Museum shops and school suppliers ask us for one globe that teaches by day and doubles as a night light. We need an illuminated celestial globe for a child's desk, turned by hand on a tilted axis.

1. Unlit, the sphere shows a map of the Earth. Lit in a dark room, the same sphere shows the constellations, without dark patches.
2. The sphere is at least 190 mm across. The whole globe is at most 360 mm high and 260 mm wide, and weighs at most 1 kg without its adapter.
3. The axis leans 23.5 degrees, as the Earth's does. From the front, latitude can be read to 10 degrees or finer between 70 degrees north and south.
4. It turns any number of times in either direction while lit. A push of under 1 N at the equator moves it, and it stays where it is left.
5. It survives a child of six or older leaning on top of the sphere with 100 N.
6. It stays upright on a 10 degree slope.
7. It runs on our 12 V DC adapter, which has a 5.5 x 2.1 mm barrel plug with a positive centre. It draws at most 2 W.
8. The user can choose off, on, or on only in the dark. In the last setting it must be out in a room at 100 lux or more.
9. No cut metal edge can be reached by a child's fingers.
10. A repairer can reach the light source with a screwdriver, without breaking or unsticking anything.
11. We expect to sell 50,000 a year. Factory cost should stay under 11 euros, without the adapter.
12. The maker builds desk lamps and school globes. Assembly is by hand with ordinary tools, and there is no skilled labour for pasting maps or painting markings.

# The design

**What the brief comes down to**

The lean of 100 N acts straight down through the sphere's centre. On an axis tilted 23.5 degrees it splits into 100 x cos 23.5 = 92 N along the axis and 100 x sin 23.5 = 40 N across it, about 20 N at each pivot. The other hard demand is a lamp that stays lit through endless turning.

**Layout**

1. **The lamp stands still and the sphere turns round it.** A lamp that turns with the sphere needs sliding contacts, and a plain cord would twist until it broke. A fixed lamp needs only two wires and a hollow way out through the south pivot.

2. **The sphere is 210 mm across.** The arc outside it reaches a radius of 124 mm, so the globe is 105 + 124 = 229 mm wide. A 240 mm sphere with the same gap and arc would take 120 + 139 = 259 mm, right at the limit. Its wall would also weigh about 100 g more.

3. **A half meridian carries both pivots and the scale.** A full ring would add about 135 g (372 mm of arc x 55 mm² of zinc). That brings the globe to 0.98 kg and covers more of the map.

4. **The base is drawn steel sheet, 0.8 mm thick.** Its surface is about 27,400 mm², so it weighs some 170 g. A zinc casting with a 2 mm wall would weigh about 360 g and take the globe past 1 kg. A plastic shell would take weight away where it steadies the globe most.

**One sphere, two maps**

5. **The maps are printed film with an opal wall moulded behind it.** Pasted paper needs the skilled labour that the maker lacks. The film is printed flat, with the Earth to be seen by day and a mask on its inner face that lets light out only at the constellations. It starts at 0.7 mm and averages 0.35 mm once formed, because a hemisphere has twice the area of its blank. Film and shell are both impact polystyrene, so they shrink together, and they fuse if the mask's ink bonds to the melt. The unpigmented 2 mm shell spreads the light.

6. **The halves overlap at the equator.** Each side of the lap is 0.95 mm thick and 3 mm high, which limits light through the joint. A 4 mm key lines up the two maps before the cement sets.

7. **Twelve blue LEDs sit on a 16 x 66 mm board near the centre.** They face outward and sideways from both faces, so that the board throws no broad shadow.

**Pivots that turn easily and lift apart**

8. **The sphere rests on a 45 degree cone.** An acetal bush fills the 40 mm south opening and turns on a 10.8 mm post with 0.3 mm of play. It has no pigment, because an opaque bush would leave a dark patch 46 mm across. A nylon washer under it takes the weight. Friction at the washer is about 3 N x 0.2 x 6.5 / 105 = 0.04 N at the equator. That turns easily, yet it holds a balanced sphere where it is left.

9. **A fixed cap holds the north end.** Its 6.7 mm spigot runs in a 7 mm hole, and a ring under it stops the sphere after 0.7 mm of lift. At the spigot's root, 20 N x 6 mm over a section modulus of 29 mm³ gives 4 MPa, which is low for ABS. An opaque cap would leave a dark patch 29 mm across, so this one is clear ABS with a blue tint, and the film has no mask under it.

10. **Square keys take the twist.** The 6 mm keys of cap and post sit in slots open to the back of the meridian, so the finished sphere slides in from behind. The pivot screws tighten only fixed pieces and can't pinch the sphere.

**The stand**

11. **The meridian is die-cast zinc.** Scale, key slots, wire groove and neck come out of one tool, which keeps engraving and painting out of the 11 euro cost. The arc is 11 mm deep and 6 mm thick, or 4.8 mm where both faces carry the sunk scale. Under the lean, the arc at the neck sees 92 N x 47 mm = 4.3 N m. Over about 89 mm³, with the wire groove taken off, that is about 50 MPa, far below the yield of zinc.

12. **One hollow stud clamps the stand.** It is brass, M10 x 1, with a 5 mm bore for the wires. Its knurled head is cast into the neck, because a zinc thread would creep under steady clamping. Two pegs of 3 and 3.5 mm let shell and strap go on one way round only.

13. **The bottom cover wraps round the sheet edge.** The rim is turned down, and a plastic lip lies 0.3 mm under its cut edge and turns up round it, to 1.5 mm above the edge. A lip that ended flush with the rim would leave the edge's outer corner bordering a 0.3 mm gap at the side, where a finger can touch it. The lip makes the base 175 mm wide, 3 mm more than the sheet.

14. **The light sensor sits in the foot, facing back.** The overhanging rim hides the lit sphere from it, so the lamp shouldn't switch itself off. The control board is set to put the lamp out at about 18 lux in an ordinary room. Twice that setting would make flicker less likely, but on a black desk close to a wall the lamp would stay lit up to about 140 lux.

**How each piece is made**

- Map skins: printed, vacuum formed and trimmed. A notch at the pole keys each map in its mould.
- Half shells: injected behind their skins, gated at the pole. The south gate is a diaphragm that is cut out of the opening.
- Cap, post, screw cover, wire cover and bottom cover: moulded ABS, in a clear, tinted grade for the cap. The moulds for post and bottom cover need one slide each.
- Bush: moulded acetal, for low friction, without pigment.
- Meridian: cast round the stud, parted in the arc's plane, then tumbled, plated and lacquered. Slides core the two bosses.
- Collar and stud: turned brass bar.
- Base shell: drawn in stages, pierced, brushed, plated and lacquered.
- Strap: galvanised steel from a progressive die, with drawn collars tapped M3.
- LED board and control board: etched FR4, with the parts placed and reflowed. The control board sits in the base and switches the lamp by the light sensor.
- Bought: thrust washer, screws, nuts, lock washer, jack, three-position toggle, photoresistor and pads.

**Order of assembly**

1. Cement the two half shells.
2. Slide washer and bush onto the post, screw on the LED board, thread its wires, and add the collar from below.
3. Put this lamp unit into the south opening and the cap into the north hole.
4. Slide the sphere into the meridian from behind, drive both pivot screws and press in the screw cover.
5. Lay the wires in the groove and down the stud, then screw on the wire cover.
6. Fit base shell, strap, lock washer and nut, with the wires running through a tubular spanner. Then push the plug's housing onto the wires.
7. Fit jack and toggle to the shell, and sensor and control board to the bottom cover.
8. Plug in, screw on the bottom cover and stick on the pads.

**Check against the brief**

1. Two maps: missed at the pivots, which leave dark spots up to 16 mm across: can the buyer accept those? The 29 mm cap and the 46 mm bush round them let light through, but their glow has to be tested. The rest is to be tested. The dimmest wall gets an estimated half of the brightest direct light. The skins stop 0.15 mm short of the equator, so a 0.3 mm line there has no mask.
2. Size and mass: met, with a 210 mm sphere, 320 mm high, 229 mm wide and 0.847 kg.
3. Tilt and scale: the tilt is met, at 23.5 degrees. The front has ticks every 5 degrees from 80 south to 80 north, but no figures, so a child has to count them. How well that reads is to be tested.
4. Turning: unlimited turns are met, since no wire moves. The force, an estimated 0.05 N with side friction, is to be tested, and so is whether the sphere stays where it is left.
5. Leaning: to be tested. Meridian and spigot have ample margin, but the thin film at the top relies on its bond to the shell.
6. Slope: to be tested; it should tip at about 16 degrees.
7. Supply: power and plug are met, at 0.9 W of the 2 W allowed and with a 5.5 x 2.1 mm jack. The positive centre isn't shown: the wiring drawing must put the red wire on the jack's centre contact. The LEDs have little voltage to spare, so a high-resistance fuse dims them slightly.
8. Switching: the three settings are met; the 100 lux limit is to be tested. The lamp should go out at about 18 lux in an ordinary room, and at 140 / 2 = 70 on a black desk close to a wall. Photoresistors of one type differ widely, so the 70 must be checked with the least sensitive ones. One that needs over 100 / 70 = 1.4 times the light would miss the limit, so they must be bought sorted more closely than that, or the board needs a trimmer. Flicker at dusk on a white desk is to be tested.
9. Edges: met. The cut edge lies 1.5 mm down inside the lip, behind a gap that narrows to 0.3 mm. With the cover pushed 0.3 mm to one side that is 0.3 + 0.3 = 0.6 mm, still far too narrow for a child's finger.
10. Lamp access: met. With the screw cover and top screw out, the sphere tilts back and lifts off the lamp.
11. Cost: not costed. Parts, tools and labour must be priced at 50,000 a year and compared with the 11 euros. Fused maps, the cast scale, the fixed lamp and the single clamping nut serve it.
12. Labour: met, with no pasting or painting by hand.

Two making risks remain. The steel is near its forming limit at the tight top radius, and the post has a section over 4 mm thick that may sink. If a trial draw tears the steel, the 3 mm radius must grow; if trial mouldings sink, the post must be cored thinner.

I won't release the model below until the cost is worked out at under 11 euros, the wiring drawing shows the positive centre, both making risks are settled, the open tests are passed and the buyer has accepted the dark spots at the pivots.

design.py (build123d, millimetres) builds the pieces and their assembly, and ends with product, the parts list, where each made piece names the folder of its shop programs. Its other words: bodies: what moves as one, the first standing still; joins: how the copies of a body hold; joints: a tree, each at 0 in the pose drawn; cables: drawn only; order: each copy with the way it comes from, and how far; show: about six seconds of the product at work; yearly: how many are made in a year; spec: the ratings, loads, sizes and flows of such a product; turn: leaves its place by turning.

FILE: design.py
"""Illuminated celestial globe: a lit sphere that turns in a half meridian on a flared base."""

from math import cos, radians, sin, sqrt, tan

from build123d import *


# Sphere. Its pieces, the lamp and the meridian have their origin at its centre, with z to the north.
globe_r, tilt, centre_z = 105, 23.5, 200
film_t, wall, seam = 0.7, 2, 0.15  # the skins carry the maps and end just short of the equator
skin_t = film_t / 2  # a hemisphere has twice the area of its blank
shell_r = globe_r - skin_t
lap_h, lap_gap, lap_key_w = 3, 0.1, 4  # cemented lap at the equator, with a key that lines up the two maps
north_hole_d, north_sleeve_z = 7, 100.5
opening_d, seat_d, seat_z, lip_z = 40, 46, -99.1, -96.5  # lamp opening, with a 45 degree seat up to seat_z
north_skin_hole_d, south_skin_hole_d, skin_notch_d = 11, 46.6, 3  # the notch keys a skin in its mould
play, end_play = 0.3, 0.7  # of the two pivots

# Meridian
arc_in, arc_out = 113, 124
arc_t, arc_draft, seat_draft = 6, 1.5, 0.6
horn_angle, horn_tip, horn_r = 9, 2.8, 18  # the horns reach this angle past the poles
boss_d, north_boss_z, south_boss_z, seat_w = 10, 112, -109, 8.5
flare_d, flare_h, boss_end_z = 14, 4.5, arc_out - 0.1
rim_w, field_depth, field_start, field_end, field_r = 2, 0.6, 85.5, 76.5, 21  # the sunk scale ends in a curve between these latitudes
tick_step, tick_last, tick_w, tick_depth, tick_long, tick_short = 5, 80, 1.1, 0.4, 5.5, 3
neck_d, neck_top_d, neck_h, neck_blend = 23, 20.5, 20, 4
bevel_foot, bevel_top = 12.8, 2.85  # half the neck's thickness, between the planes of its bevels
shield_w, shield_h, shield_z, shield_depth, relief_slope = 15, 15, 7.7, 0.8, 30  # measured up the bevel
star_z, star_h, star_w, star_waist = 15.5, 11, 8.5, 1.3
back_scale_short = 25  # degrees by which the scale on the back stops short, to leave a flat for the wire cover
head_seat_z, head_bore_d, plug_bore_d, plug_d = 119, 6.2, 7.6, 7.75  # the plug is 0.1 tight in its drafted bore
disc_d, disc_t, pry_w = 11, 1, 3  # the screw cover, and the notch for a fingernail
gate_flat = 0.5  # at the back of the screw cover's rim: it keeps the gate's vestige clear of the boss
groove_r, groove_w, groove_floor, wire_y, wire_d = 116, 2.6, 1.4, 3.5, 1.1  # the two lamp wires lie in a groove in the back
cover_t, cover_inset, hood_w, lid_w, lid_z = 2.5, 0.7, 9, 18, 6  # the wire cover
cover_screws, grip_angle, grip_l = ((120, -84.5), (119, -64.5)), -77, 8  # its screws by radius and latitude, and its rib
stud_d, stud_pitch, stud_l, stud_bore, stud_chamfer = 10, 1, 13, 5, 0.7  # lamp thread M10 x 1
knurl_d, anchor_d, anchor_z, anchor_w = 13, 11, 2.5, 2  # the stud's head and the groove in it
neck_floor, pocket_w, pocket_h = 7.5, 15, 9.5
pegs, peg_l, peg_gap = ((9.2, 3), (-9.2, 3.5)), 2.5, 0.2  # place and diameter: they key neck, shell and strap one way round

# Pivots and lamp
cap_d, cap_rim_z, cap_top_z, cap_hub_d = 29, 106.5, 110.5, 9
cap_ring_d = 16
collar_d, collar_t, collar_edge = 16, 2.5, 1
collar_bore, washer_bore, washer_d, washer_t = 8.4, 11, 15, 1
collar_top = south_boss_z + collar_t
key_w, key_z, key_gap = 6, 114.5, 0.3  # the square keys of cap and post reach this far into the bosses
post_d, post_top, shoulder_t, channel_z = 10.8, -32, 1.5, -100.5
washer_top = collar_top + shoulder_t + washer_t
hub_top, rib_count, rib_t = -96, 6, 1.2  # of the south bush
board_t, led_board_w, led_board_l, led_screw_z, led_tail = 1.6, 16, 66, -38, 14
led_peg_y, led_peg_d, led_peg_h, led_peg_hole_d = -10, 1.9, 2.4, 2.1  # a peg below the screw keeps the LED board from turning
screw_d, pilot_d, lead_in_d, clear_d, board_hole_d, screw_boss_d = 2.9, 2.3, 2.9, 3.4, 3.2, 6.5  # tapping screws ST2.9
small_d, small_pilot_d, small_clear_d = 2.2, 1.75, 2.5  # tapping screws ST2.2
zinc_pilot_d = 1.9  # cored for ST2.2 in the meridian, wider than in plastic
small_screw, short_screw, pivot_screw = 6.5, 9.5, 16

# Base. Its pieces have their origin on the floor.
base_d, base_top, base_flat_d = 172, 58.5, 30
rim_r, rim_z = 2.4, 9.8  # the rim is turned down instead of rolled, and the cover guards its edge
base_arcs = [(3, -76), (30, 28), (75, 28)]  # radius and turn of each arc, from the top down
base_slope = -sum(turn for _, turn in base_arcs)
sheet_t, stud_hole_d = 0.8, 10.5
foot_d, foot_draft, foot_edge = 143, 4, 2
brim_d, brim_z, guard_t = base_d - 2 * sheet_t - 0.6, 8.4, 1.1  # the cover's brim fills the rim, and its lip lies under the cut edge
guard_d, guard_z = base_d + 3, rim_z + 1.5  # the lip turns up round the rim; its underside rises outward to keep the sensor's view
pad_d, pad_h, pad_circle, pad_count = 12, 1, 124, 4
strap_t, strap_w, strap_span, strap_l, strap_z, strap_corner = 2, 19, 29, 63, 25, 2
strap_screws = ((2.5, 25), (2.5, -25))  # off centre, so that the cover screws on one way round only
tap_d, tap_collar, cover_screw = 3, 1.2, 5  # M3 in drawn collars
well_d, well_hole_d = 7, 3.8
sensor_d, window_d, window_depth, sensor_z = 5.1, 5.4, 1.1, 5.8
control_l, control_w, control_x, control_z, control_holes = 52, 26, -30, 11.5, 42
pad_pitch, led_pads_y, control_pads_y, supply_x, lamp_x, sensor_x = 3.6, 10, 8.5, -12, 13, 1  # wire pads and headers
header_pitch, header_h = 2, 6  # JST PH
loop_x = 40  # slack in the wires
panel_t = 1.25  # what the curved sheet takes up between flat faces
lever_z, lever_throw, lug_pitch = 3, 12, 4.5
panel_along, jack_angle, switch_angle, jack_d, switch_d = 62, 105, 75, 8, 6  # at the back

GLOBE = Pos(0, 0, centre_z) * Rot(0, tilt, 0)
NECK = GLOBE.inverse() * Pos(0, 0, base_top)  # the neck's foot, seen from the meridian
NECK_FLAT = Rot(0, 0, tilt) * Pos(0, base_top - centre_z)  # the same, in a sketch on the arc's plane
LED_BOARD = GLOBE * Pos(0, 0, led_screw_z) * Rot(-90, 0, 180)
CONTROL = Pos(control_x, 0, control_z) * Rot(0, 0, -90)
SENSOR = Pos(0, foot_d / 2 - window_depth + 0.2, sensor_z) * Rot(-90, 0, 0)  # the floor of its window
BASE, FLIP = Location(), Rot(180, 0, 0)
UP = (Align.CENTER, Align.CENTER, Align.MIN)
DOWN = (Align.CENTER, Align.CENTER, Align.MAX)


def polar(r, angle):
    return r * cos(radians(angle)), r * sin(radians(angle))


def height(r, x):
    """The height of a sphere of radius r, at x from its axis."""
    return sqrt(r * r - x * x)


def slope(length, angle=1):
    return length * tan(radians(angle))


def corners(sketch, *points):
    return [sketch.vertices().sort_by_distance(point)[0] for point in points]


def make_skin(pole, hole_d):
    with BuildPart() as skin:
        with BuildSketch(Plane.XZ):
            Circle(globe_r)
            Circle(shell_r, mode=Mode.SUBTRACT)
            with Locations((hole_d / 2, pole * (globe_r / 2 + seam))):
                Rectangle(globe_r, globe_r, align=(Align.MIN, Align.CENTER), mode=Mode.INTERSECT)
        revolve()
        with Locations((hole_d / 2, 0)):
            Hole(skin_notch_d / 2)
    return skin.part


def make_north_skin():
    return make_skin(1, north_skin_hole_d)


def make_south_skin():
    return make_skin(-1, south_skin_hole_d)


def make_north_shell():
    inner, hole, lap = shell_r - wall, north_hole_d / 2, shell_r - (wall - lap_gap) / 2
    with BuildPart() as shell:
        with BuildSketch(Plane.XZ) as section:
            with BuildLine():
                top, root = (hole, height(shell_r, hole)), (hole + wall, height(inner, hole + wall))
                step = (height(inner, lap_h + lap_gap), lap_h + lap_gap)
                RadiusArc(top, (shell_r, 0), shell_r)
                Polyline((shell_r, 0), (lap, 0), (lap - slope(lap_h), step[1]), step)
                RadiusArc(root, step, inner)
                Polyline(root, (hole + wall - 0.3, north_sleeve_z), (hole, north_sleeve_z), top)
            make_face()
            fillet(corners(section, root, (lap, lap_h)), 0.5)
        revolve()
        # Key in the lap, in line with the skin's notch
        with Locations((inner, 0, 0.3)):
            Box(lap - inner + 0.1, lap_key_w, lap_h, align=(Align.MIN, Align.CENTER, Align.MIN))
    return shell.part


def make_south_shell():
    inner, hole, lap = shell_r - wall, opening_d / 2, shell_r - (wall + lap_gap) / 2
    with BuildPart() as shell:
        with BuildSketch(Plane.XZ) as section:
            with BuildLine():
                rim, root = (seat_d / 2, -height(shell_r, seat_d / 2)), (hole + 2 * wall, -height(inner, hole + 2 * wall))
                RadiusArc((shell_r, 0), rim, shell_r)
                Polyline(rim, (hole, seat_z), (hole, lip_z), (hole + 1.6, lip_z), root)
                RadiusArc((inner, 0), root, inner)
                Polyline((inner, 0), (inner + slope(lap_h), lap_h), (lap - 0.4, lap_h), (lap - slope(lap_h), lap_h - 0.4), (lap, 0), (shell_r, 0))
            make_face()
            fillet(corners(section, root), 2.5)
        revolve()
        # Notch for the north shell's key, in line with the skin's notch
        with Locations((shell_r, 0, 0)):
            Box(4 * wall, lap_key_w + 2 * lap_gap, lap_h, align=UP, mode=Mode.SUBTRACT)
    return shell.part


def make_north_cap():
    """Keyed and screwed to the top boss: its spigot is the north journal, and its ring keeps the sphere from lifting"""
    rim, hub, ring, journal = cap_d / 2, cap_hub_d / 2, cap_ring_d / 2, (north_hole_d - play) / 2
    ring_z = height(globe_r, ring - 1.2) + end_play
    with BuildPart() as cap:
        with BuildSketch(Plane.XZ) as section:
            with BuildLine():
                RadiusArc((hub, cap_top_z), (rim, cap_rim_z + wall), globe_r / 2)
                Polyline((rim, cap_rim_z + wall), (rim, cap_rim_z), (ring + 0.1, cap_top_z - wall - 0.5), (ring, ring_z),
                         (ring - 1.2, ring_z), (ring - 1.3, cap_top_z - wall), (journal + 0.05, cap_top_z - wall),
                         (journal - 0.05, north_sleeve_z - 0.5), (pilot_d / 2, north_sleeve_z - 0.5),
                         (pilot_d / 2, north_boss_z), (hub - 0.05, north_boss_z), (hub, cap_top_z))
            make_face()
            fillet(corners(section, (rim, cap_top_z), (hub, cap_top_z), *[(r, cap_top_z - wall) for r in (journal, ring - 1.3, ring)]), 0.6)
        revolve()
        with BuildSketch(Plane.XY.offset(north_boss_z)):
            RectangleRounded(key_w, key_w, 0.6)
            Circle(lead_in_d / 2, mode=Mode.SUBTRACT)
        extrude(amount=key_z - north_boss_z, taper=1)
    return cap.part


def make_south_bush():
    """Turns on the post. The sphere sits on its cone and lifts off for lamp service; the ribs lead it back on"""
    bore, pocket, rim = (post_d + play) / 2, washer_d / 2 + play, seat_d / 2 - 0.2

    def on_cone(r):
        return r, seat_z + opening_d / 2 - r

    with BuildPart() as bush:
        with BuildSketch(Plane.XZ) as section:
            with BuildLine():
                edge, heel = (rim, -height(globe_r, rim)), (pocket, -height(globe_r, pocket))
                crest, dish, root = on_cone(opening_d / 2 + 0.2), (rim - 2 * wall - 0.5, edge[1] + wall - 0.6), (bore + wall, washer_top + wall)
                RadiusArc(edge, heel, globe_r)
                Polyline(heel, (pocket, washer_top), (bore, washer_top), (bore, hub_top), (bore + wall - 0.2, hub_top), root, dish,
                         (crest[0] - 1.2, crest[1]), crest, on_cone(rim), edge)
            make_face()
            fillet(corners(section, root, dish), 0.6)
        revolve()
        with BuildPart(mode=Mode.PRIVATE) as rib:
            with BuildSketch(Plane.XZ):
                foot = crest[0] - 0.3, crest[1] - 1
                Polygon((bore + 1, root[1] - 0.5), (dish[0], dish[1] - 0.5), foot, (foot[0], crest[1]), (foot[0] + crest[1] - hub_top, hub_top),
                        (bore + 1, hub_top), align=None)
            extrude(amount=rib_t / 2, both=True)
            draft(rib.faces().filter_by(Axis.Y), Plane.XY.offset(root[1]), 1)
        with PolarLocations(0, rib_count):
            add(rib.part)
    return bush.part


def make_collar():
    with BuildPart() as collar:
        Cylinder(collar_d / 2, collar_t, align=UP)
        fillet(collar.edges().filter_by(GeomType.CIRCLE), collar_edge)
        Hole(collar_bore / 2)
    return collar.part


def make_lamp_post():
    """Keyed and screwed to the lower boss. Its shoulder clamps the collar, carries the bush and backs the screw as it is driven"""
    step_z, spigot_z, trough = led_screw_z - led_tail - play, south_boss_z + key_gap, post_d / 2 - wall
    with BuildPart() as post:
        with Locations((0, 0, collar_top)):
            Cylinder(post_d / 2, post_top - collar_top, align=UP)
            Cylinder(washer_d / 2, shoulder_t, align=UP)
            Cylinder(collar_bore / 2 - 0.1, collar_top - spigot_z, align=DOWN)
        with BuildSketch(Plane.XY.offset(-key_z)):
            RectangleRounded(key_w, key_w, 0.6)
        extrude(amount=spigot_z + key_z)
        # Wire channel, open to the back
        with BuildSketch(Plane.XY.offset(channel_z).rotated((-1, 0, 0))):
            Circle(trough)
            Polygon((-trough, 0), (trough, 0), (trough + slope(post_d), post_d), (-trough - slope(post_d), post_d), align=None)
        extrude(amount=-channel_z, dir=(0, 0, 1), mode=Mode.SUBTRACT)
        # Seat for the LED board, with a boss for its screw and one for its peg
        with Locations((0, 0, step_z)):
            Box(post_d, post_d, post_top - step_z, align=(Align.CENTER, Align.MIN, Align.MIN), mode=Mode.SUBTRACT)
        with BuildSketch(Plane.XZ):
            with Locations((0, led_screw_z)):
                Circle(small_d + 0.2)
            with Locations((0, led_screw_z + led_peg_y)):
                Circle(led_peg_d / 2 + 0.5)
        extrude(amount=trough + 0.5, taper=-1)
        with Locations(Plane.ZX * Pos(led_screw_z + led_peg_y, 0)):
            Cone(led_peg_d / 2, led_peg_d / 2 - slope(led_peg_h), led_peg_h, align=UP)
        chamfer(post.faces(Select.LAST).sort_by(Axis.Y)[-1].edges(), 0.4)
        with Locations(Plane.ZX * Pos(led_screw_z, 0)):
            Hole(small_pilot_d / 2)
        # Screw pilot with its lead-in, and wire passage through the foot
        with Locations((0, 0, -key_z)):
            Cylinder(lead_in_d / 2, key_z - north_boss_z, align=UP, mode=Mode.SUBTRACT)
            Cone(pilot_d / 2 + 0.07, pilot_d / 2 - 0.07, key_z + channel_z + 0.5, align=UP, mode=Mode.SUBTRACT)
        with BuildSketch(Plane.XY.offset(-key_z)):
            with Locations((0, wire_y + 0.1)):
                RectangleRounded(3.2, 1.8, 0.6)
        extrude(amount=key_z + channel_z + 0.5, taper=0.6, mode=Mode.SUBTRACT)
    return post.part


def make_led_board():
    with BuildPart() as board:
        with BuildSketch():
            with Locations((0, led_board_l / 2 - led_tail)):
                RectangleRounded(led_board_w, led_board_l, 1)
            Circle(small_clear_d / 2, mode=Mode.SUBTRACT)
            with Locations((0, led_peg_y)):
                Circle(led_peg_hole_d / 2, mode=Mode.SUBTRACT)
        extrude(amount=board_t)
    return board.part


def arc_outline():
    """The meridian seen from the front: arc, horns, and the web that blends into the neck."""
    with BuildSketch() as outline:
        with BuildLine():
            for pole, boss_z in ((1, north_boss_z), (-1, south_boss_z)):
                angle = pole * (90 + horn_angle)
                heel, toe = (-boss_d / 2 + 1, boss_z + pole * 0.3), (seat_w, boss_z + pole * 0.3)
                Line(polar(arc_out, angle), polar(arc_out - horn_tip, angle))
                RadiusArc(polar(arc_out - horn_tip, angle), heel, pole * horn_r)
                if pole < 0:
                    Polyline(heel, toe, (seat_w, -height(arc_in, seat_w)))
                else:
                    Line(heel, (0, arc_in))
            ThreePointArc((seat_w, -height(arc_in, seat_w)), (arc_in, 0), (0, arc_in))
            ThreePointArc(polar(arc_out, -90 - horn_angle), (arc_out, 0), polar(arc_out, 90 + horn_angle))
        make_face()
        fillet(outline.vertices().sort_by(Axis.X)[:4], 1.2)
        with Locations(NECK_FLAT):
            Polygon((0, neck_h / 4), (neck_top_d / 2, neck_h / 2), (neck_top_d / 2, neck_h + 1),
                    (-neck_top_d / 2, neck_h + 1), (-neck_top_d / 2, neck_h / 2), align=None)
        fillet(outline.vertices().sort_by_distance(polar(arc_out, tilt - 90))[:2], neck_blend)
    return outline.sketch


def scale_field(short):
    face, inner, outer = Plane.XZ.offset(-arc_t / 2), arc_in - 1.5, arc_out - rim_w
    with BuildPart() as field:
        with BuildSketch(face):
            with BuildLine():
                RadiusArc(polar(inner, field_start), polar(outer, field_end), field_r)
                RadiusArc(polar(inner, short - field_start), polar(outer, short - field_end), -field_r)
                CenterArc((0, 0), outer, short - field_end, 2 * field_end - short)
                CenterArc((0, 0), inner, short - field_start, 2 * field_start - short)
            make_face()
        extrude(amount=field_depth)
        draft(field.faces().filter_by(face, reverse=True), face, relief_slope)
    return field.part


def arc_half(short=0):
    """Half the arc's thickness, with a sunk scale that has a tick every five degrees and ends so many degrees short in the south."""
    with BuildPart() as half:
        with BuildSketch(Plane.XZ):
            add(arc_outline())
        extrude(amount=-arc_t / 2)
        draft(half.faces().filter_by(Plane.XZ, reverse=True), Plane.ZX, arc_draft)
        fillet(half.faces().sort_by(Axis.Y)[-1].edges(), 0.4)
        add(scale_field(short), mode=Mode.SUBTRACT)
        with BuildSketch(Plane.XZ.offset(field_depth - arc_t / 2)):
            for latitude in range(short - tick_last, tick_last + 1, tick_step):
                with PolarLocations(arc_in, 1, latitude):
                    Rectangle(2 * (tick_short if latitude % 10 else tick_long), tick_w)
        extrude(amount=tick_depth, taper=relief_slope, mode=Mode.SUBTRACT)
    return half.part


def neck_body():
    """A cone with two bevels that thin it down to the arc, and draft on its foot."""
    with BuildPart() as neck:
        Cone(neck_d / 2, neck_top_d / 2, neck_h, align=UP)
        with BuildSketch(Plane.YZ):
            rise = slope(bevel_foot, seat_draft)
            Polygon((-bevel_foot, rise), (0, 0), (bevel_foot, rise), (bevel_top, neck_h), (-bevel_top, neck_h), align=None)
        extrude(amount=neck_d, both=True, mode=Mode.INTERSECT)
    return neck.part


def key_seats():
    """The slots in the two bosses that take the keys of cap and post, open to the back"""
    with BuildPart() as seats:
        with BuildSketch(Plane.XZ.offset((key_w + key_gap) / 2)):
            Rectangle(key_w + key_gap, 2 * (key_z + key_gap))
        extrude(amount=-boss_d, taper=-1)
        fillet(seats.edges().filter_by(Axis.Z).group_by(Axis.Y)[0], 0.5)
    return seats.part


def wire_groove():
    """From behind the post's key along the arc and down into the neck. It leaves a wall round the south screw"""
    with BuildPart() as groove:
        with BuildSketch(Plane.XZ.offset(-groove_floor)):
            with BuildLine():
                turn = CenterArc((0, 0), groove_r, -91, tilt - 0.3)
                turn = JernArc(turn @ 1, turn % 1, groove_w, -89)
                PolarLine(turn @ 1, 8, direction=turn % 1)
            trace(line_width=groove_w)
        extrude(amount=-boss_d / 2, taper=-2)
        Cylinder(wire_y - wire_d / 2 - 0.1, 2 * arc_out, mode=Mode.SUBTRACT)
    return groove.part


def cover_screw_places(y):
    return [Plane.XZ.offset(-y) * Pos(*polar(r, angle)) * FLIP for r, angle in cover_screws]


def neck_pocket():
    """Hollows the neck from the back, where the wires go down into the stud"""
    with BuildPart() as pocket:
        with BuildSketch(Plane.XZ.offset(neck_d / 2)):
            with Locations((0, neck_floor + pocket_h / 2)):
                RectangleRounded(pocket_w, pocket_h, 2)
        extrude(amount=-neck_d, taper=-1)
        with BuildSketch(Plane.YZ):
            Polygon((neck_d, 0), (neck_d, neck_h), (shield_depth + wall - bevel_top, neck_h), (shield_depth + wall - bevel_foot, 0), align=None)
        extrude(amount=neck_d, both=True, mode=Mode.INTERSECT)
        Box(2 * neck_d, 2 * neck_d, neck_floor, align=UP, mode=Mode.SUBTRACT)  # flush with the stud
    return pocket.part


def boss_core(pole):
    """The cored screw hole of a boss, with its seat for the head"""
    bore = (plug_bore_d if pole > 0 else head_bore_d) / 2
    with BuildPart() as core:
        with Locations(Rot(90 - 90 * pole, 0, 0) * Pos(0, 0, head_seat_z)):
            Cone(clear_d / 2 - 0.1, clear_d / 2 + 0.1, head_seat_z - key_z, align=DOWN)
            Cone(bore, bore + 0.08, arc_out - head_seat_z + 1, align=UP)
        if pole > 0:
            with Locations((0, 0, boss_end_z - disc_t)):
                Cone(disc_d / 2 + 0.25, disc_d / 2 + 0.4, 2, align=UP)
            with Locations((0, bore + 0.8, boss_end_z - disc_t - 0.8)):
                Box(pry_w, flare_d, 2, align=(Align.CENTER, Align.MIN, Align.MIN))
    return core.part


def make_hollow_stud():
    """Cast into the neck, where a knurl and a groove hold its head. The nut clamps the base against that head"""
    with BuildPart() as stud:
        Cylinder(stud_d / 2, stud_l, align=DOWN)
        chamfer(stud.edges().sort_by(Axis.Z)[0], stud_chamfer)
        Cylinder(knurl_d / 2, neck_floor, align=UP)
        with Locations((0, 0, anchor_z)):
            add(make_ring(anchor_d, knurl_d, anchor_w), mode=Mode.SUBTRACT)
        Hole(stud_bore / 2)
    return stud.part

def make_meridian():
    with BuildPart() as arc:
        add(arc_half())
        mirror(about=Plane.XZ, mode=Mode.REPLACE)
        add(arc_half(back_scale_short))
        # Pivot bosses
        with BuildSketch(Plane.XZ):
            r, top = boss_d / 2, boss_end_z
            Polygon((0, north_boss_z - 1), (r, north_boss_z - 1), (r, top - flare_h), (flare_d / 2, top - 0.8), (flare_d / 2, top), (0, top), align=None)
            Polygon((0, -top), (r, -top), (r, south_boss_z + 1), (0, south_boss_z + 1), align=None)
        revolve()
        with BuildSketch(Plane.YZ):  # their inner ends: the collar's seat is flat, the cap's has draft
            rise = slope(boss_d, seat_draft)
            Polygon((0, north_boss_z), (boss_d, north_boss_z + rise), (boss_d, south_boss_z), (-boss_d, south_boss_z),
                    (-boss_d, north_boss_z + rise), align=None)
        extrude(amount=boss_d / 2 + 0.5, both=True, mode=Mode.SUBTRACT)
        # Neck, with a faceted star in a sunk shield on its front bevel
        with Locations(NECK):
            add(neck_body())
            add([neck_pocket(), make_hollow_stud()], mode=Mode.SUBTRACT)
            Cylinder(stud_d / 2, neck_floor, align=UP, mode=Mode.SUBTRACT)
            for x, d in pegs:
                with Locations((x, 0, 0.2)):
                    Cylinder(d / 2, peg_l + 0.2, align=DOWN)
        bevel = Plane(NECK * Plane((0, -bevel_foot, 0), (1, 0, 0), (0, -neck_h, bevel_foot - bevel_top)).location)
        with BuildSketch(bevel.offset(0.3)):
            with Locations((0, shield_z + shield_w / 2)):
                Circle(shield_w / 2)
                Rectangle(shield_w, shield_h - shield_w / 2, align=UP[1:])
        extrude(amount=-shield_depth - 0.3, taper=relief_slope, mode=Mode.SUBTRACT)
        with BuildSketch(bevel.offset(-shield_depth), mode=Mode.PRIVATE) as star:
            with Locations((0, star_z)):
                w = star_waist
                Polygon((star_w / 2, 0), (w, w), (0, star_h / 2), (-w, w), (-star_w / 2, 0), (-w, -w), (0, -star_h / 2), (w, -w), align=None)
        loft([star.sketch.face(), Vertex(bevel.from_local_coords((0, star_z, 0.4)))])
        # Seats for the keys, wire way and screw holes
        add([key_seats(), wire_groove(), boss_core(1), boss_core(-1)], mode=Mode.SUBTRACT)
        with Locations(*cover_screw_places(arc_t / 2)):
            Cone(zinc_pilot_d / 2 - 0.05, zinc_pilot_d / 2 + 0.05, small_screw - cover_t + 0.5, align=DOWN, mode=Mode.SUBTRACT)
    return arc.part


def arc_back(flat, curved):
    """The back of the meridian, raised by so much on the flat of the arc, and on the lower boss and the neck."""
    with BuildPart() as back:
        Box(3 * arc_out, arc_t + 2 * flat, 3 * arc_out)
        Cylinder(boss_d / 2 + curved, 3 * arc_out)
        with Locations(NECK * Pos(0, curved, 0)):
            add(neck_body())
    return back.part


def make_wire_cover():
    """Screwed over the key slot, the wire groove and the neck's pocket. Its rib clamps the wires"""
    inner, outer, drop = arc_in + cover_inset, arc_out - cover_inset, centre_z - base_top
    hood, lid, top = hood_w / 2, lid_w / 2, south_boss_z - key_gap
    with BuildPart() as cover:
        with BuildSketch(Plane.XZ) as outline:
            with BuildLine():
                neck = [(NECK_FLAT * Pos(x, z)).position for x, z in
                        ((lid, drop - height(inner, lid)), (lid, lid_z), (-lid, lid_z), (-lid, drop - height(outer, lid)))]
                boss = [(-hood, -height(outer, hood)), (-hood, top), (hood, top), (hood, -height(inner, hood))]
                Polyline(*neck)
                RadiusArc(neck[-1], boss[0], outer)
                Polyline(*boss)
                RadiusArc(neck[0], boss[-1], inner)
            make_face()
            fillet(outline.vertices(), 1.2)
        extrude(amount=-neck_d)
        add(arc_back(cover_t, cover_t), mode=Mode.INTERSECT)
        walls = cover.faces().filter_by(lambda face: abs(face.normal_at().Y) < 0.01)
        fillet(walls.edges().filter_by(Axis.Y, reverse=True).filter_by_position(Axis.Y, arc_t / 2, neck_d), 0.5)
        add(arc_back(0, 0.1), mode=Mode.SUBTRACT)
        with BuildSketch(Plane.XZ.offset(-arc_t / 2)):
            with PolarLocations(groove_r, 1, grip_angle):
                RectangleRounded(groove_w - 0.6, grip_l, 0.5)
        extrude(amount=arc_t / 2 - groove_floor - wire_d + 0.2)
        with Locations(*cover_screw_places(arc_t / 2)):
            Hole(small_clear_d / 2)
    return cover.part


def make_screw_cover():
    """A plug that is pressed into the top boss, round the screw's head"""
    with BuildPart() as plug:
        Cylinder(disc_d / 2, disc_t, align=UP)
        split(bisect_by=Plane.XZ.offset(gate_flat - disc_d / 2))
        skirt_l = boss_end_z - disc_t - head_seat_z - 0.2
        Cylinder(plug_d / 2, skirt_l, align=DOWN)
        chamfer(plug.edges().sort_by(Axis.Z)[0], 0.3)
        Cone(head_bore_d / 2 - 0.1, head_bore_d / 2 - 0.2, skirt_l, align=DOWN, mode=Mode.SUBTRACT)
    return plug.part


def base_line():
    """The outside of the base shell, from the axis to the edge of the rim."""
    with BuildLine() as line:
        edge = Line((0, base_top), (base_flat_d / 2, base_top))
        for radius, turn in base_arcs:
            edge = JernArc(edge @ 1, edge % 1, radius, turn)
        run = base_d / 2 - rim_r * (1 - sin(radians(base_slope))) - (edge @ 1).X
        edge = PolarLine(edge @ 1, run, -base_slope, length_mode=LengthMode.HORIZONTAL)
        edge = JernArc(edge @ 1, edge % 1, rim_r, base_slope - 90)
        Line(edge @ 1, (base_d / 2, rim_z))
    return line.wire()


def under_cone(r):
    """The point at radius r on the underside of the shell's straight cone."""
    middle = base_line().edges().filter_by(GeomType.LINE).sort_by(SortBy.LENGTH)[-1].center()
    return r, middle.Y + slope(middle.X - r, base_slope) - sheet_t / cos(radians(base_slope))


def on_panel(angle):
    """The seat of the jack or the switch, square to the shell."""
    line = base_line()
    at, along = line @ (panel_along / line.length), line % (panel_along / line.length)
    return Rot(0, 0, angle) * Plane((at.X, 0, at.Y), (along.X, 0, along.Y), (-along.Y, 0, along.X)).location


def make_base_shell():
    with BuildPart() as shell:
        with BuildSketch(Plane.XZ):
            with BuildLine():
                add(base_line())
                offset(amount=sheet_t, side=Side.RIGHT)
            make_face()
        revolve()
        with Locations((0, 0, base_top)):
            Hole(stud_hole_d / 2)
        for x, d in pegs:
            with Locations((x, 0, base_top)):
                Hole((d + peg_gap) / 2)
        for angle, d in ((jack_angle, jack_d), (switch_angle, switch_d)):
            with Locations(on_panel(angle)):
                Hole(d / 2 + 0.1, wall)
    return shell.part


def make_strap():
    """Keyed by the neck's pegs and clamped under the stud's nut; the bottom cover screws into its feet"""
    top, leg = base_top - sheet_t - strap_t / 2, (strap_span - strap_t) / 2
    foot = strap_z + strap_t / 2
    with BuildPart() as strap:
        with BuildSketch(Plane.YZ):
            with BuildLine():
                FilletPolyline((-strap_l / 2, foot), (-leg, foot), (-leg, top), (leg, top), (leg, foot), (strap_l / 2, foot), radius=1.5 * strap_t)
            trace(line_width=strap_t)
        extrude(amount=strap_w / 2, both=True)
        ends = strap.edges().filter_by(Axis.Z).group_by(Axis.Y)
        fillet(ends[0] + ends[-1], strap_corner)
        with Locations((0, 0, top)):
            Hole(stud_hole_d / 2)
        with BuildSketch(Plane.XY.offset(top)):
            for x, d in pegs:
                SlotCenterPoint((2 * x, 0), (x, 0), d + peg_gap)
        extrude(amount=strap_t, both=True, mode=Mode.SUBTRACT)
        with Locations(*[(x, y, strap_z + strap_t) for x, y in strap_screws]):
            Cylinder((tap_d + strap_t) / 2, tap_collar, align=UP)
            Hole(tap_d / 2)
    return strap.part


def make_bottom_cover():
    """The foot of the base. Its brim bears under the shell's cone, fills the rim and covers its edge."""
    floor, r, brim = pad_h + wall, foot_d / 2, brim_d / 2
    guard, slot = guard_d / 2, base_d / 2 + 0.3
    top_r = r + slope(under_cone(r)[1] - floor, foot_draft)
    crook, crest = (top_r, under_cone(top_r)[1] - wall), under_cone(top_r - wall + 0.2)
    with BuildPart() as cover:
        with BuildSketch(Plane.XZ) as section:
            Polygon((0, pad_h), (r, pad_h), crook, (brim - wall, brim_z + 1.2), (brim - wall / 2, brim_z), (brim + 0.4, brim_z),
                    (guard - 0.1, brim_z + 0.4), (guard, guard_z), (slot + 0.1, guard_z), (slot, brim_z + guard_t),
                    (brim, brim_z + guard_t), (brim - 0.1, rim_z + 0.6),
                    under_cone(brim - 1.5), crest, (r - wall + slope(wall, foot_draft), floor), (0, floor), align=None)
            fillet(corners(section, (r, pad_h)), foot_edge)
            fillet(corners(section, (guard - 0.1, brim_z + 0.4)), guard_t - 0.3)
            fillet(corners(section, (guard, guard_z), (slot + 0.1, guard_z)), 0.4)
            fillet(corners(section, (r - wall, floor), crook, crest), 0.8)
        revolve()
        # Screw wells that reach up to the strap
        well_h = strap_z - pad_h
        with Locations(*[(x, y, pad_h) for x, y in strap_screws]):
            Cone(well_d / 2 + 1.6 + slope(well_h), well_d / 2 + 1.6, well_h, align=UP)
            Cone(well_d / 2 + slope(well_h), well_d / 2, well_h - wall, align=UP, mode=Mode.SUBTRACT)
            Hole(well_hole_d / 2)
        # Bosses for the control board
        with Locations(CONTROL), GridLocations(control_holes, 0, 2, 1):
            Cone(screw_boss_d / 2, screw_boss_d / 2 - 0.2, control_z - floor, align=DOWN)
            Hole(pilot_d / 2, control_z - floor + 0.4)
        fillet([edge for edge in cover.edges().filter_by_position(Axis.Z, floor, floor) if screw_boss_d / 2 - 0.1 < edge.radius < well_d], 0.8)
        # Window for the light sensor, with a shoulder to seat it
        with Locations(SENSOR * Pos(0, 0, wall)):
            CounterBoreHole(window_d / 2 - 0.6, window_d / 2, wall, 2 * wall)
    return cover.part


def make_control_board():
    with BuildPart() as board:
        with BuildSketch():
            RectangleRounded(control_l, control_w, 2)
            with GridLocations(control_holes, 0, 2, 1):
                Circle(board_hole_d / 2, mode=Mode.SUBTRACT)
        extrude(amount=board_t)
    return board.part


# Bought parts


def make_ring(bore, outside, length):
    with BuildPart() as ring:
        Cylinder(outside / 2, length, align=UP)
        Hole(bore / 2)
    return ring.part


def make_nut(d, across_flats, thickness):
    with BuildPart() as nut:
        with BuildSketch():
            RegularPolygon(across_flats / 2, 6, major_radius=False)
            Circle(d / 2, mode=Mode.SUBTRACT)
        extrude(amount=thickness)
    return nut.part


def make_screw(d, length):
    head = 0.95 * d
    with BuildPart() as screw:
        with BuildSketch(Plane.XZ):
            Polygon((0, -length), (0.1 * d, -length), (d / 2, 0.8 * d - length), (d / 2, 0), (head, 0), (head, 0.48 * d), (0.62 * d, 0.83 * d),
                    (0, 0.83 * d), align=None)
        revolve()
    return screw.part


def make_cover_screw():
    with BuildPart() as screw:
        Cylinder(2.8, 2.4, align=UP)
        fillet(screw.edges().sort_by(Axis.Z)[-1], 1)
        Cylinder(tap_d / 2, cover_screw, align=DOWN)
    return screw.part


def make_foot_pad():
    with BuildPart() as pad:
        Cylinder(pad_d / 2, pad_h, align=DOWN)
    return pad.part


def make_jack():
    """Takes the 5.5 x 2.1 barrel plug of a 12 V adapter."""
    with BuildPart() as jack:
        Cylinder(5, 2, align=UP)
        Cylinder(jack_d / 2, 8, align=DOWN)
        Cylinder(3.25, 9, align=DOWN)
        with GridLocations(0, lug_pitch, 1, 2):
            Box(2, 0.6, 13, align=DOWN)
        with Locations((0, 0, 2)):
            Hole(2.8, 9)
    return jack.part


def make_switch():
    """A miniature toggle with three positions: on, off, and on in the dark."""
    with BuildPart() as switch:
        with Locations((0, 0, -panel_t)):
            Cylinder(switch_d / 2, 6, align=UP)
            Box(8, 13, 10, align=DOWN)
            with GridLocations(0, lug_pitch, 1, 3):
                Box(2, 0.8, 14, align=DOWN)
        with Locations((0, 0, 6 - panel_t)):
            Hole(2.1, 4)
    return switch.part


def make_switch_lever():
    with BuildPart() as lever:
        Sphere(2)
        Cone(1.2, 1.6, 10, align=UP)
        fillet(lever.edges().sort_by(Axis.Z)[-1], 1.2)
    return lever.part


def make_sensor():
    with BuildPart() as sensor:
        Cylinder(sensor_d / 2, 2.4, align=UP)
        with GridLocations(3.4, 0, 2, 1):
            Cylinder(0.25, 6, align=DOWN)
    return sensor.part


JACK, SWITCH = (on_panel(angle) * Pos(0, 0, 0.15) for angle in (jack_angle, switch_angle))
washer_z = base_top - sheet_t - strap_t

if __name__ == "__main__":
    small, screw, long_screw = make_screw(small_d, small_screw), make_screw(screw_d, short_screw), make_screw(screw_d, pivot_screw)
    assembly = Compound(children=[
        make_base_shell(),  # Base shell-1
        GLOBE * make_meridian(),  # Meridian-1
        GLOBE * make_north_skin(),  # North skin-1
        GLOBE * make_south_skin(),  # South skin-1
        GLOBE * make_north_shell(),  # North shell-1
        GLOBE * make_south_shell(),  # South shell-1
        GLOBE * make_north_cap(),  # North cap-1
        GLOBE * make_south_bush(),  # South bush-1
        GLOBE * make_lamp_post(),  # Lamp post-1
        GLOBE * Pos(0, 0, south_boss_z) * make_collar(),  # Collar-1
        GLOBE * Pos(0, 0, washer_top - washer_t) * make_ring(washer_bore, washer_d, washer_t),  # Thrust washer-1
        LED_BOARD * make_led_board(),  # LED board-1
        GLOBE * Pos(0, 0, head_seat_z) * long_screw,  # Pivot screw-1
        GLOBE * FLIP * Pos(0, 0, head_seat_z) * long_screw,  # Pivot screw-2
        GLOBE * Pos(0, 0, boss_end_z - disc_t) * make_screw_cover(),  # Screw cover-1
        GLOBE * make_wire_cover(),  # Wire cover-1
        Pos(0, 0, base_top) * make_hollow_stud(),  # Hollow stud-1
        make_strap(),  # Strap-1
        Pos(0, 0, washer_z - 0.5) * make_ring(stud_hole_d, 20, 0.5),  # Lock washer-1
        Pos(0, 0, washer_z - 0.5) * FLIP * make_nut(stud_d, 16, 8.4),  # Stud nut-1
        JACK * make_jack(),  # Power jack-1
        JACK * Pos(0, 0, -panel_t - 4) * make_nut(jack_d, 13, 4),  # Jack nut-1
        SWITCH * make_switch(),  # Switch-1
        SWITCH * Pos(0, 0, lever_z) * make_switch_lever(),  # Switch lever-1
        SWITCH * make_nut(switch_d, 8, 1.6),  # Switch nut-1
        make_bottom_cover(),  # Bottom cover-1
        CONTROL * make_control_board(),  # Control board-1
        SENSOR * make_sensor(),  # Light sensor-1
        LED_BOARD * Pos(0, 0, board_t) * small,  # Small screw-1
        *[GLOBE * place * small for place in cover_screw_places(arc_t / 2 + cover_t)],  # Small screw
        *[CONTROL * Pos(side * control_holes / 2, 0, board_t) * screw for side in (1, -1)],  # Screw
        *[Pos(x, y, strap_z - wall) * FLIP * make_cover_screw() for x, y in strap_screws],  # Cover screw
        *[Pos(0, 0, pad_h) * place * make_foot_pad() for place in PolarLocations(pad_circle / 2, pad_count, 45)],  # Foot pad
    ])


def point(place, *at):
    return list((place * Pos(*at)).position)


def way(place, *along):
    return list(Vector(point(place, *along)) - place.position)


def wire(colour, *stops):
    """A wire through stops: (place, point, direction)."""
    return {"d": wire_d, "finish": colour + " plastic", "through": [["frame", point(p, *at), way(p, *to)] for p, at, to in stops]}


def to_plug(x, pin):
    """A loop to a pin of a plug on the control board, so that the cover comes off far enough to pull it."""
    side, z = x / abs(x), control_z + pin * wire_d
    return [(BASE, (loop_x / 2, 12 + 2 * side, z + 2 * side + 3), (1, 0, 0)), (BASE, (loop_x + 4 * side, 0, z), (0, -1, 0)),
            (BASE, (loop_x / 2, -12 - 2 * side, z + 4), (-1, 0, 0)), (BASE, (-8, -x / 2 - pin * wire_d, z + 10), (-1, 0, 0.4)),
            (CONTROL, (x + pin * header_pitch, control_pads_y, board_t + header_h), (0, 0, -1))]


def lamp_wire(colour, side):
    """From the LED board down the post, along the covered groove and through the stud to its plug."""
    x, y, down = side * wire_d / 2, groove_floor + wire_d / 2, (0, 0, -1)
    groove = [(GLOBE * Rot(0, -angle, 0), (0, y, x - groove_r), (1, 0, 0)) for angle in (2.5, 8, 15, tilt - 1.5)]
    return wire(colour, (LED_BOARD, (0, led_pads_y + side * pad_pitch / 2, board_t), (0, 0, 1)),
                (LED_BOARD, (-2 * x, 0, board_t + 3.5), (0, -1, 0)),
                *[(GLOBE, (x, wire_y, z), down) for z in (led_screw_z - 20, channel_z + 3, collar_top, 1.5 - key_z)],
                (GLOBE, (2 + x / 2, wire_y - 0.5, x - groove_r + 0.3), (1, -0.6, -0.3)), *groove,
                *[(BASE, (x, y, z), down) for z in (centre_z - groove_r - 3, base_top + neck_floor + pocket_h)],
                *[(BASE, (x, 0, z), down) for z in (base_top + neck_floor + 1, base_top - stud_l - 2)],
                *to_plug(lamp_x, -side / 2))


north, south = way(GLOBE, 0, 0, 1), way(GLOBE, 0, 0, -1)
above, below, behind = [0, 0, 1], [0, 0, -1], [0, 1, 0]
night = "#151460 translucent plastic"
opal = "white translucent plastic"  # unpigmented HIPS or acetal, which spreads the light
plated = "#2d5aa8 metallic paint"  # nickel under a tinted lacquer
product = {
    "name": "Illuminated celestial globe",
    "yearly": 50000,
    "pieces": {
        "North skin": {"folder": "north_skin", "material": "HIPS", "finish": night},
        "South skin": {"folder": "south_skin", "material": "HIPS", "finish": night},
        "North shell": {"folder": "north_shell", "material": "HIPS", "finish": opal},
        "South shell": {"folder": "south_shell", "material": "HIPS", "finish": opal},
        "North cap": {"folder": "north_cap", "material": "ABS", "finish": "#5f9bcd translucent plastic"},  # a clear grade, tinted
        "South bush": {"folder": "south_bush", "material": "acetal (POM)", "finish": opal},
        "Collar": {"folder": "collar", "material": "brass C360", "finish": "brass"},
        "Lamp post": {"folder": "lamp_post", "material": "ABS", "finish": "white plastic"},
        "LED board": {"folder": "led_board", "material": "FR4", "finish": "white plastic"},
        "Meridian": {"folder": "meridian", "material": "zinc", "finish": plated},
        "Hollow stud": {"folder": "hollow_stud", "material": "brass C360", "finish": "brass"},
        "Screw cover": {"folder": "screw_cover", "material": "ABS", "finish": "#2d5aa8 plastic"},
        "Wire cover": {"folder": "wire_cover", "material": "ABS", "finish": "#2d5aa8 plastic"},
        "Base shell": {"folder": "base_shell", "material": "steel DC01", "finish": plated},
        "Strap": {"folder": "strap", "material": "galvanised steel DX51D", "finish": "zinc steel"},
        "Bottom cover": {"folder": "bottom_cover", "material": "ABS", "finish": "#3f7fc4 plastic"},
        "Control board": {"folder": "control_board", "material": "FR4", "finish": "green plastic"},
        "Thrust washer": {"bought": "nylon thrust washer 11x15x1", "material": "PA6", "finish": "white plastic"},
        "Pivot screw": {"bought": "TAPPING 2.9x16"},
        "Screw": {"bought": "TAPPING 2.9x9.5"},
        "Small screw": {"bought": "TAPPING 2.2x6.5"},
        "Cover screw": {"bought": "ISO7045 M3x5"},
        "Lock washer": {"bought": "DIN137 M10"},
        "Stud nut": {"bought": "ISO4032 M10x1"},
        "Power jack": {"bought": "JACK 5.5x2.1"},
        "Jack nut": {"bought": "ISO4035 M8x1"},
        "Switch": {"bought": "toggle switch ON-OFF-ON, M6, 30 V 3 A", "material": "PA6", "finish": "black plastic", "grams": 3.5,
                   "threads": [{"male": True, "d": switch_d, "pitch": 0.75, "from": [0, 0, -panel_t], "to": [0, 0, 6 - panel_t]}]},
        "Switch lever": {"bought": "toggle switch ON-OFF-ON, M6, 30 V 3 A", "material": "brass C360", "finish": "nickel", "grams": 0.7},
        "Switch nut": {"bought": "panel nut M6x0.75", "material": "brass C360", "finish": "nickel",
                       "threads": [{"male": False, "d": switch_d, "pitch": 0.75, "from": [0, 0, 0], "to": [0, 0, 1.6]}]},
        "Light sensor": {"bought": "photoresistor 5 mm, 10 kohm at 10 lux", "material": "glass", "finish": "#d9a066 plastic", "grams": 0.2},
        "Foot pad": {"bought": "FOOT 12x1"},
    },
    "bodies": {"frame": ["Base shell-1"], "sphere": ["North skin-1", "South skin-1", "North shell-1", "South shell-1", "South bush-1"],
               "lever": ["Switch lever-1"]},
    "joins": [
        ["North shell-1", "North skin-1", "overmould"],
        ["South shell-1", "South skin-1", "overmould"],
        ["Meridian-1", "Hollow stud-1", "overmould"],
        ["North shell-1", "South shell-1", "glue"],
        ["South shell-1", "South bush-1", "rests"],  # on the cone, where the north cap keeps it
        ["Screw cover-1", "Meridian-1", "press"],
        ["Light sensor-1", "Bottom cover-1", "glue"],
        *[[f"Foot pad-{n + 1}", "Bottom cover-1", "glue"] for n in range(pad_count)],
    ],
    "joints": [
        {"name": "turn", "type": "hinge", "on": "frame", "moves": "sphere", "at": [0, 0, centre_z], "axis": north},
        {"name": "mode", "type": "hinge", "on": "frame", "moves": "lever", "at": point(SWITCH, 0, 0, lever_z), "axis": way(SWITCH, 1, 0, 0),
         "range": [-lever_throw, lever_throw]},
    ],
    "cables": [
        lamp_wire("red", 1),
        lamp_wire("black", -1),
        wire("red", (JACK, (0, -lug_pitch / 2, -13), (0, 0, -1)), (SWITCH, (0, 0, -15), (0, 0, 1))),
        wire("red", (SWITCH, (0, -lug_pitch, -15), (0, 0, -1)), *to_plug(supply_x, 0)),  # on
        wire("white", (SWITCH, (0, lug_pitch, -15), (0, 0, -1)), (BASE, (11, 28, 9), (0.3, -1, 0)), *to_plug(supply_x, 1)),  # on in the dark
        wire("black", (JACK, (0, lug_pitch / 2, -13), (0, 0, -1)), (BASE, (-10, 18, 9), (0.5, -1, 0)), *to_plug(supply_x, -1)),
        *[wire("yellow", (SENSOR, (side * 1.7, 0, -6), (0, 0, -1)), (BASE, (side * 0.7 - 12, 30, 5), (0, -1, 0)),
               (BASE, (-12, 8 - side * 1.7, 16), (-0.3, -1, 0.3)), (CONTROL, (sensor_x + side * pad_pitch / 2, control_pads_y, board_t), (0, 0, -1)))
          for side in (1, -1)],
    ],

    "order": [
        # Nothing is slid onto the stud or into the skins: the meridian is cast and the shells are moulded on them
        {"put": ["Hollow stud-1"]},
        {"put": ["Meridian-1"], "from": above, "travel": 20},
        {"group": "north half", "steps": [{"put": ["North skin-1"]}, {"put": ["North shell-1"], "from": south, "travel": 110}]},
        {"group": "lamp", "steps": [
            {"put": ["Lamp post-1"]},
            {"put": ["Thrust washer-1"], "from": north, "travel": 80},
            {"put": ["South bush-1"], "from": north, "travel": 80},
            {"put": ["LED board-1"], "from": behind, "travel": 15},
            {"put": ["Small screw-1"], "from": behind, "travel": 15},
            {"put": ["Collar-1"], "from": south, "travel": 15}]},
        {"group": "globe", "steps": [
            {"put": ["South skin-1"]},
            {"put": ["South shell-1"], "from": north, "travel": 110},
            {"put": ["@north half"], "from": north, "travel": 10},
            {"put": ["@lamp"], "from": south, "travel": 130},
            {"put": ["North cap-1"], "from": north, "travel": 10}]},
        {"put": ["@globe"], "from": behind, "travel": 200},
        {"put": ["Pivot screw-1"], "from": north, "travel": 30},
        {"put": ["Pivot screw-2"], "from": south, "travel": 25},
        {"put": ["Screw cover-1"], "from": north, "travel": 8},
        {"put": ["Wire cover-1"], "from": behind, "travel": 15},
        {"put": ["Small screw-2", "Small screw-3"], "from": behind, "travel": 15},
        {"put": ["Base shell-1"], "from": below, "travel": 30},
        {"put": ["Strap-1"], "from": below, "travel": 60},
        {"put": ["Lock washer-1"], "from": below, "travel": 60},
        {"put": ["Stud nut-1"], "from": below, "travel": 60},  # by a tubular spanner, with the lamp wires through it
        {"put": ["Power jack-1"], "from": way(JACK, 0, 0, 1), "travel": 20},
        {"put": ["Jack nut-1"], "from": way(JACK, 0, 0, -1), "travel": 40},
        {"put": ["Switch-1", "Switch lever-1"], "from": way(SWITCH, 0, 0, -1), "travel": 40},
        {"put": ["Switch nut-1"], "from": way(SWITCH, 0, 0, 1), "travel": 15},
        {"group": "bottom", "steps": [
            {"put": ["Bottom cover-1"]},
            {"put": ["Light sensor-1"], "from": behind, "travel": 12},
            {"put": ["Control board-1"], "from": above, "travel": 20},
            {"put": ["Screw-1", "Screw-2"], "from": above, "travel": 25}]},
        {"put": ["@bottom"], "from": below, "travel": 30},  # its two plugs go in first; their housings aren't drawn
        {"put": ["Cover screw-1", "Cover screw-2"], "from": below, "travel": 35},
        {"put": [f"Foot pad-{n + 1}" for n in range(pad_count)], "from": below, "travel": 5},
    ],
    "show": [{"move": {"mode": lever_throw}, "seconds": 0.6}, {"light": True, "seconds": 1}, {"move": {"turn": 360}, "seconds": 4.5}],
    "spec": {"size": [229, 210, 320], "grams": 847, "volts": 12, "watts": 0.9,  # from a plug-in adapter that isn't drawn
             "loads": [{"on": "North skin-1", "newtons": 100, "way": below, "at": [0, 0, centre_z + globe_r]}]},  # a child leaning on it
}
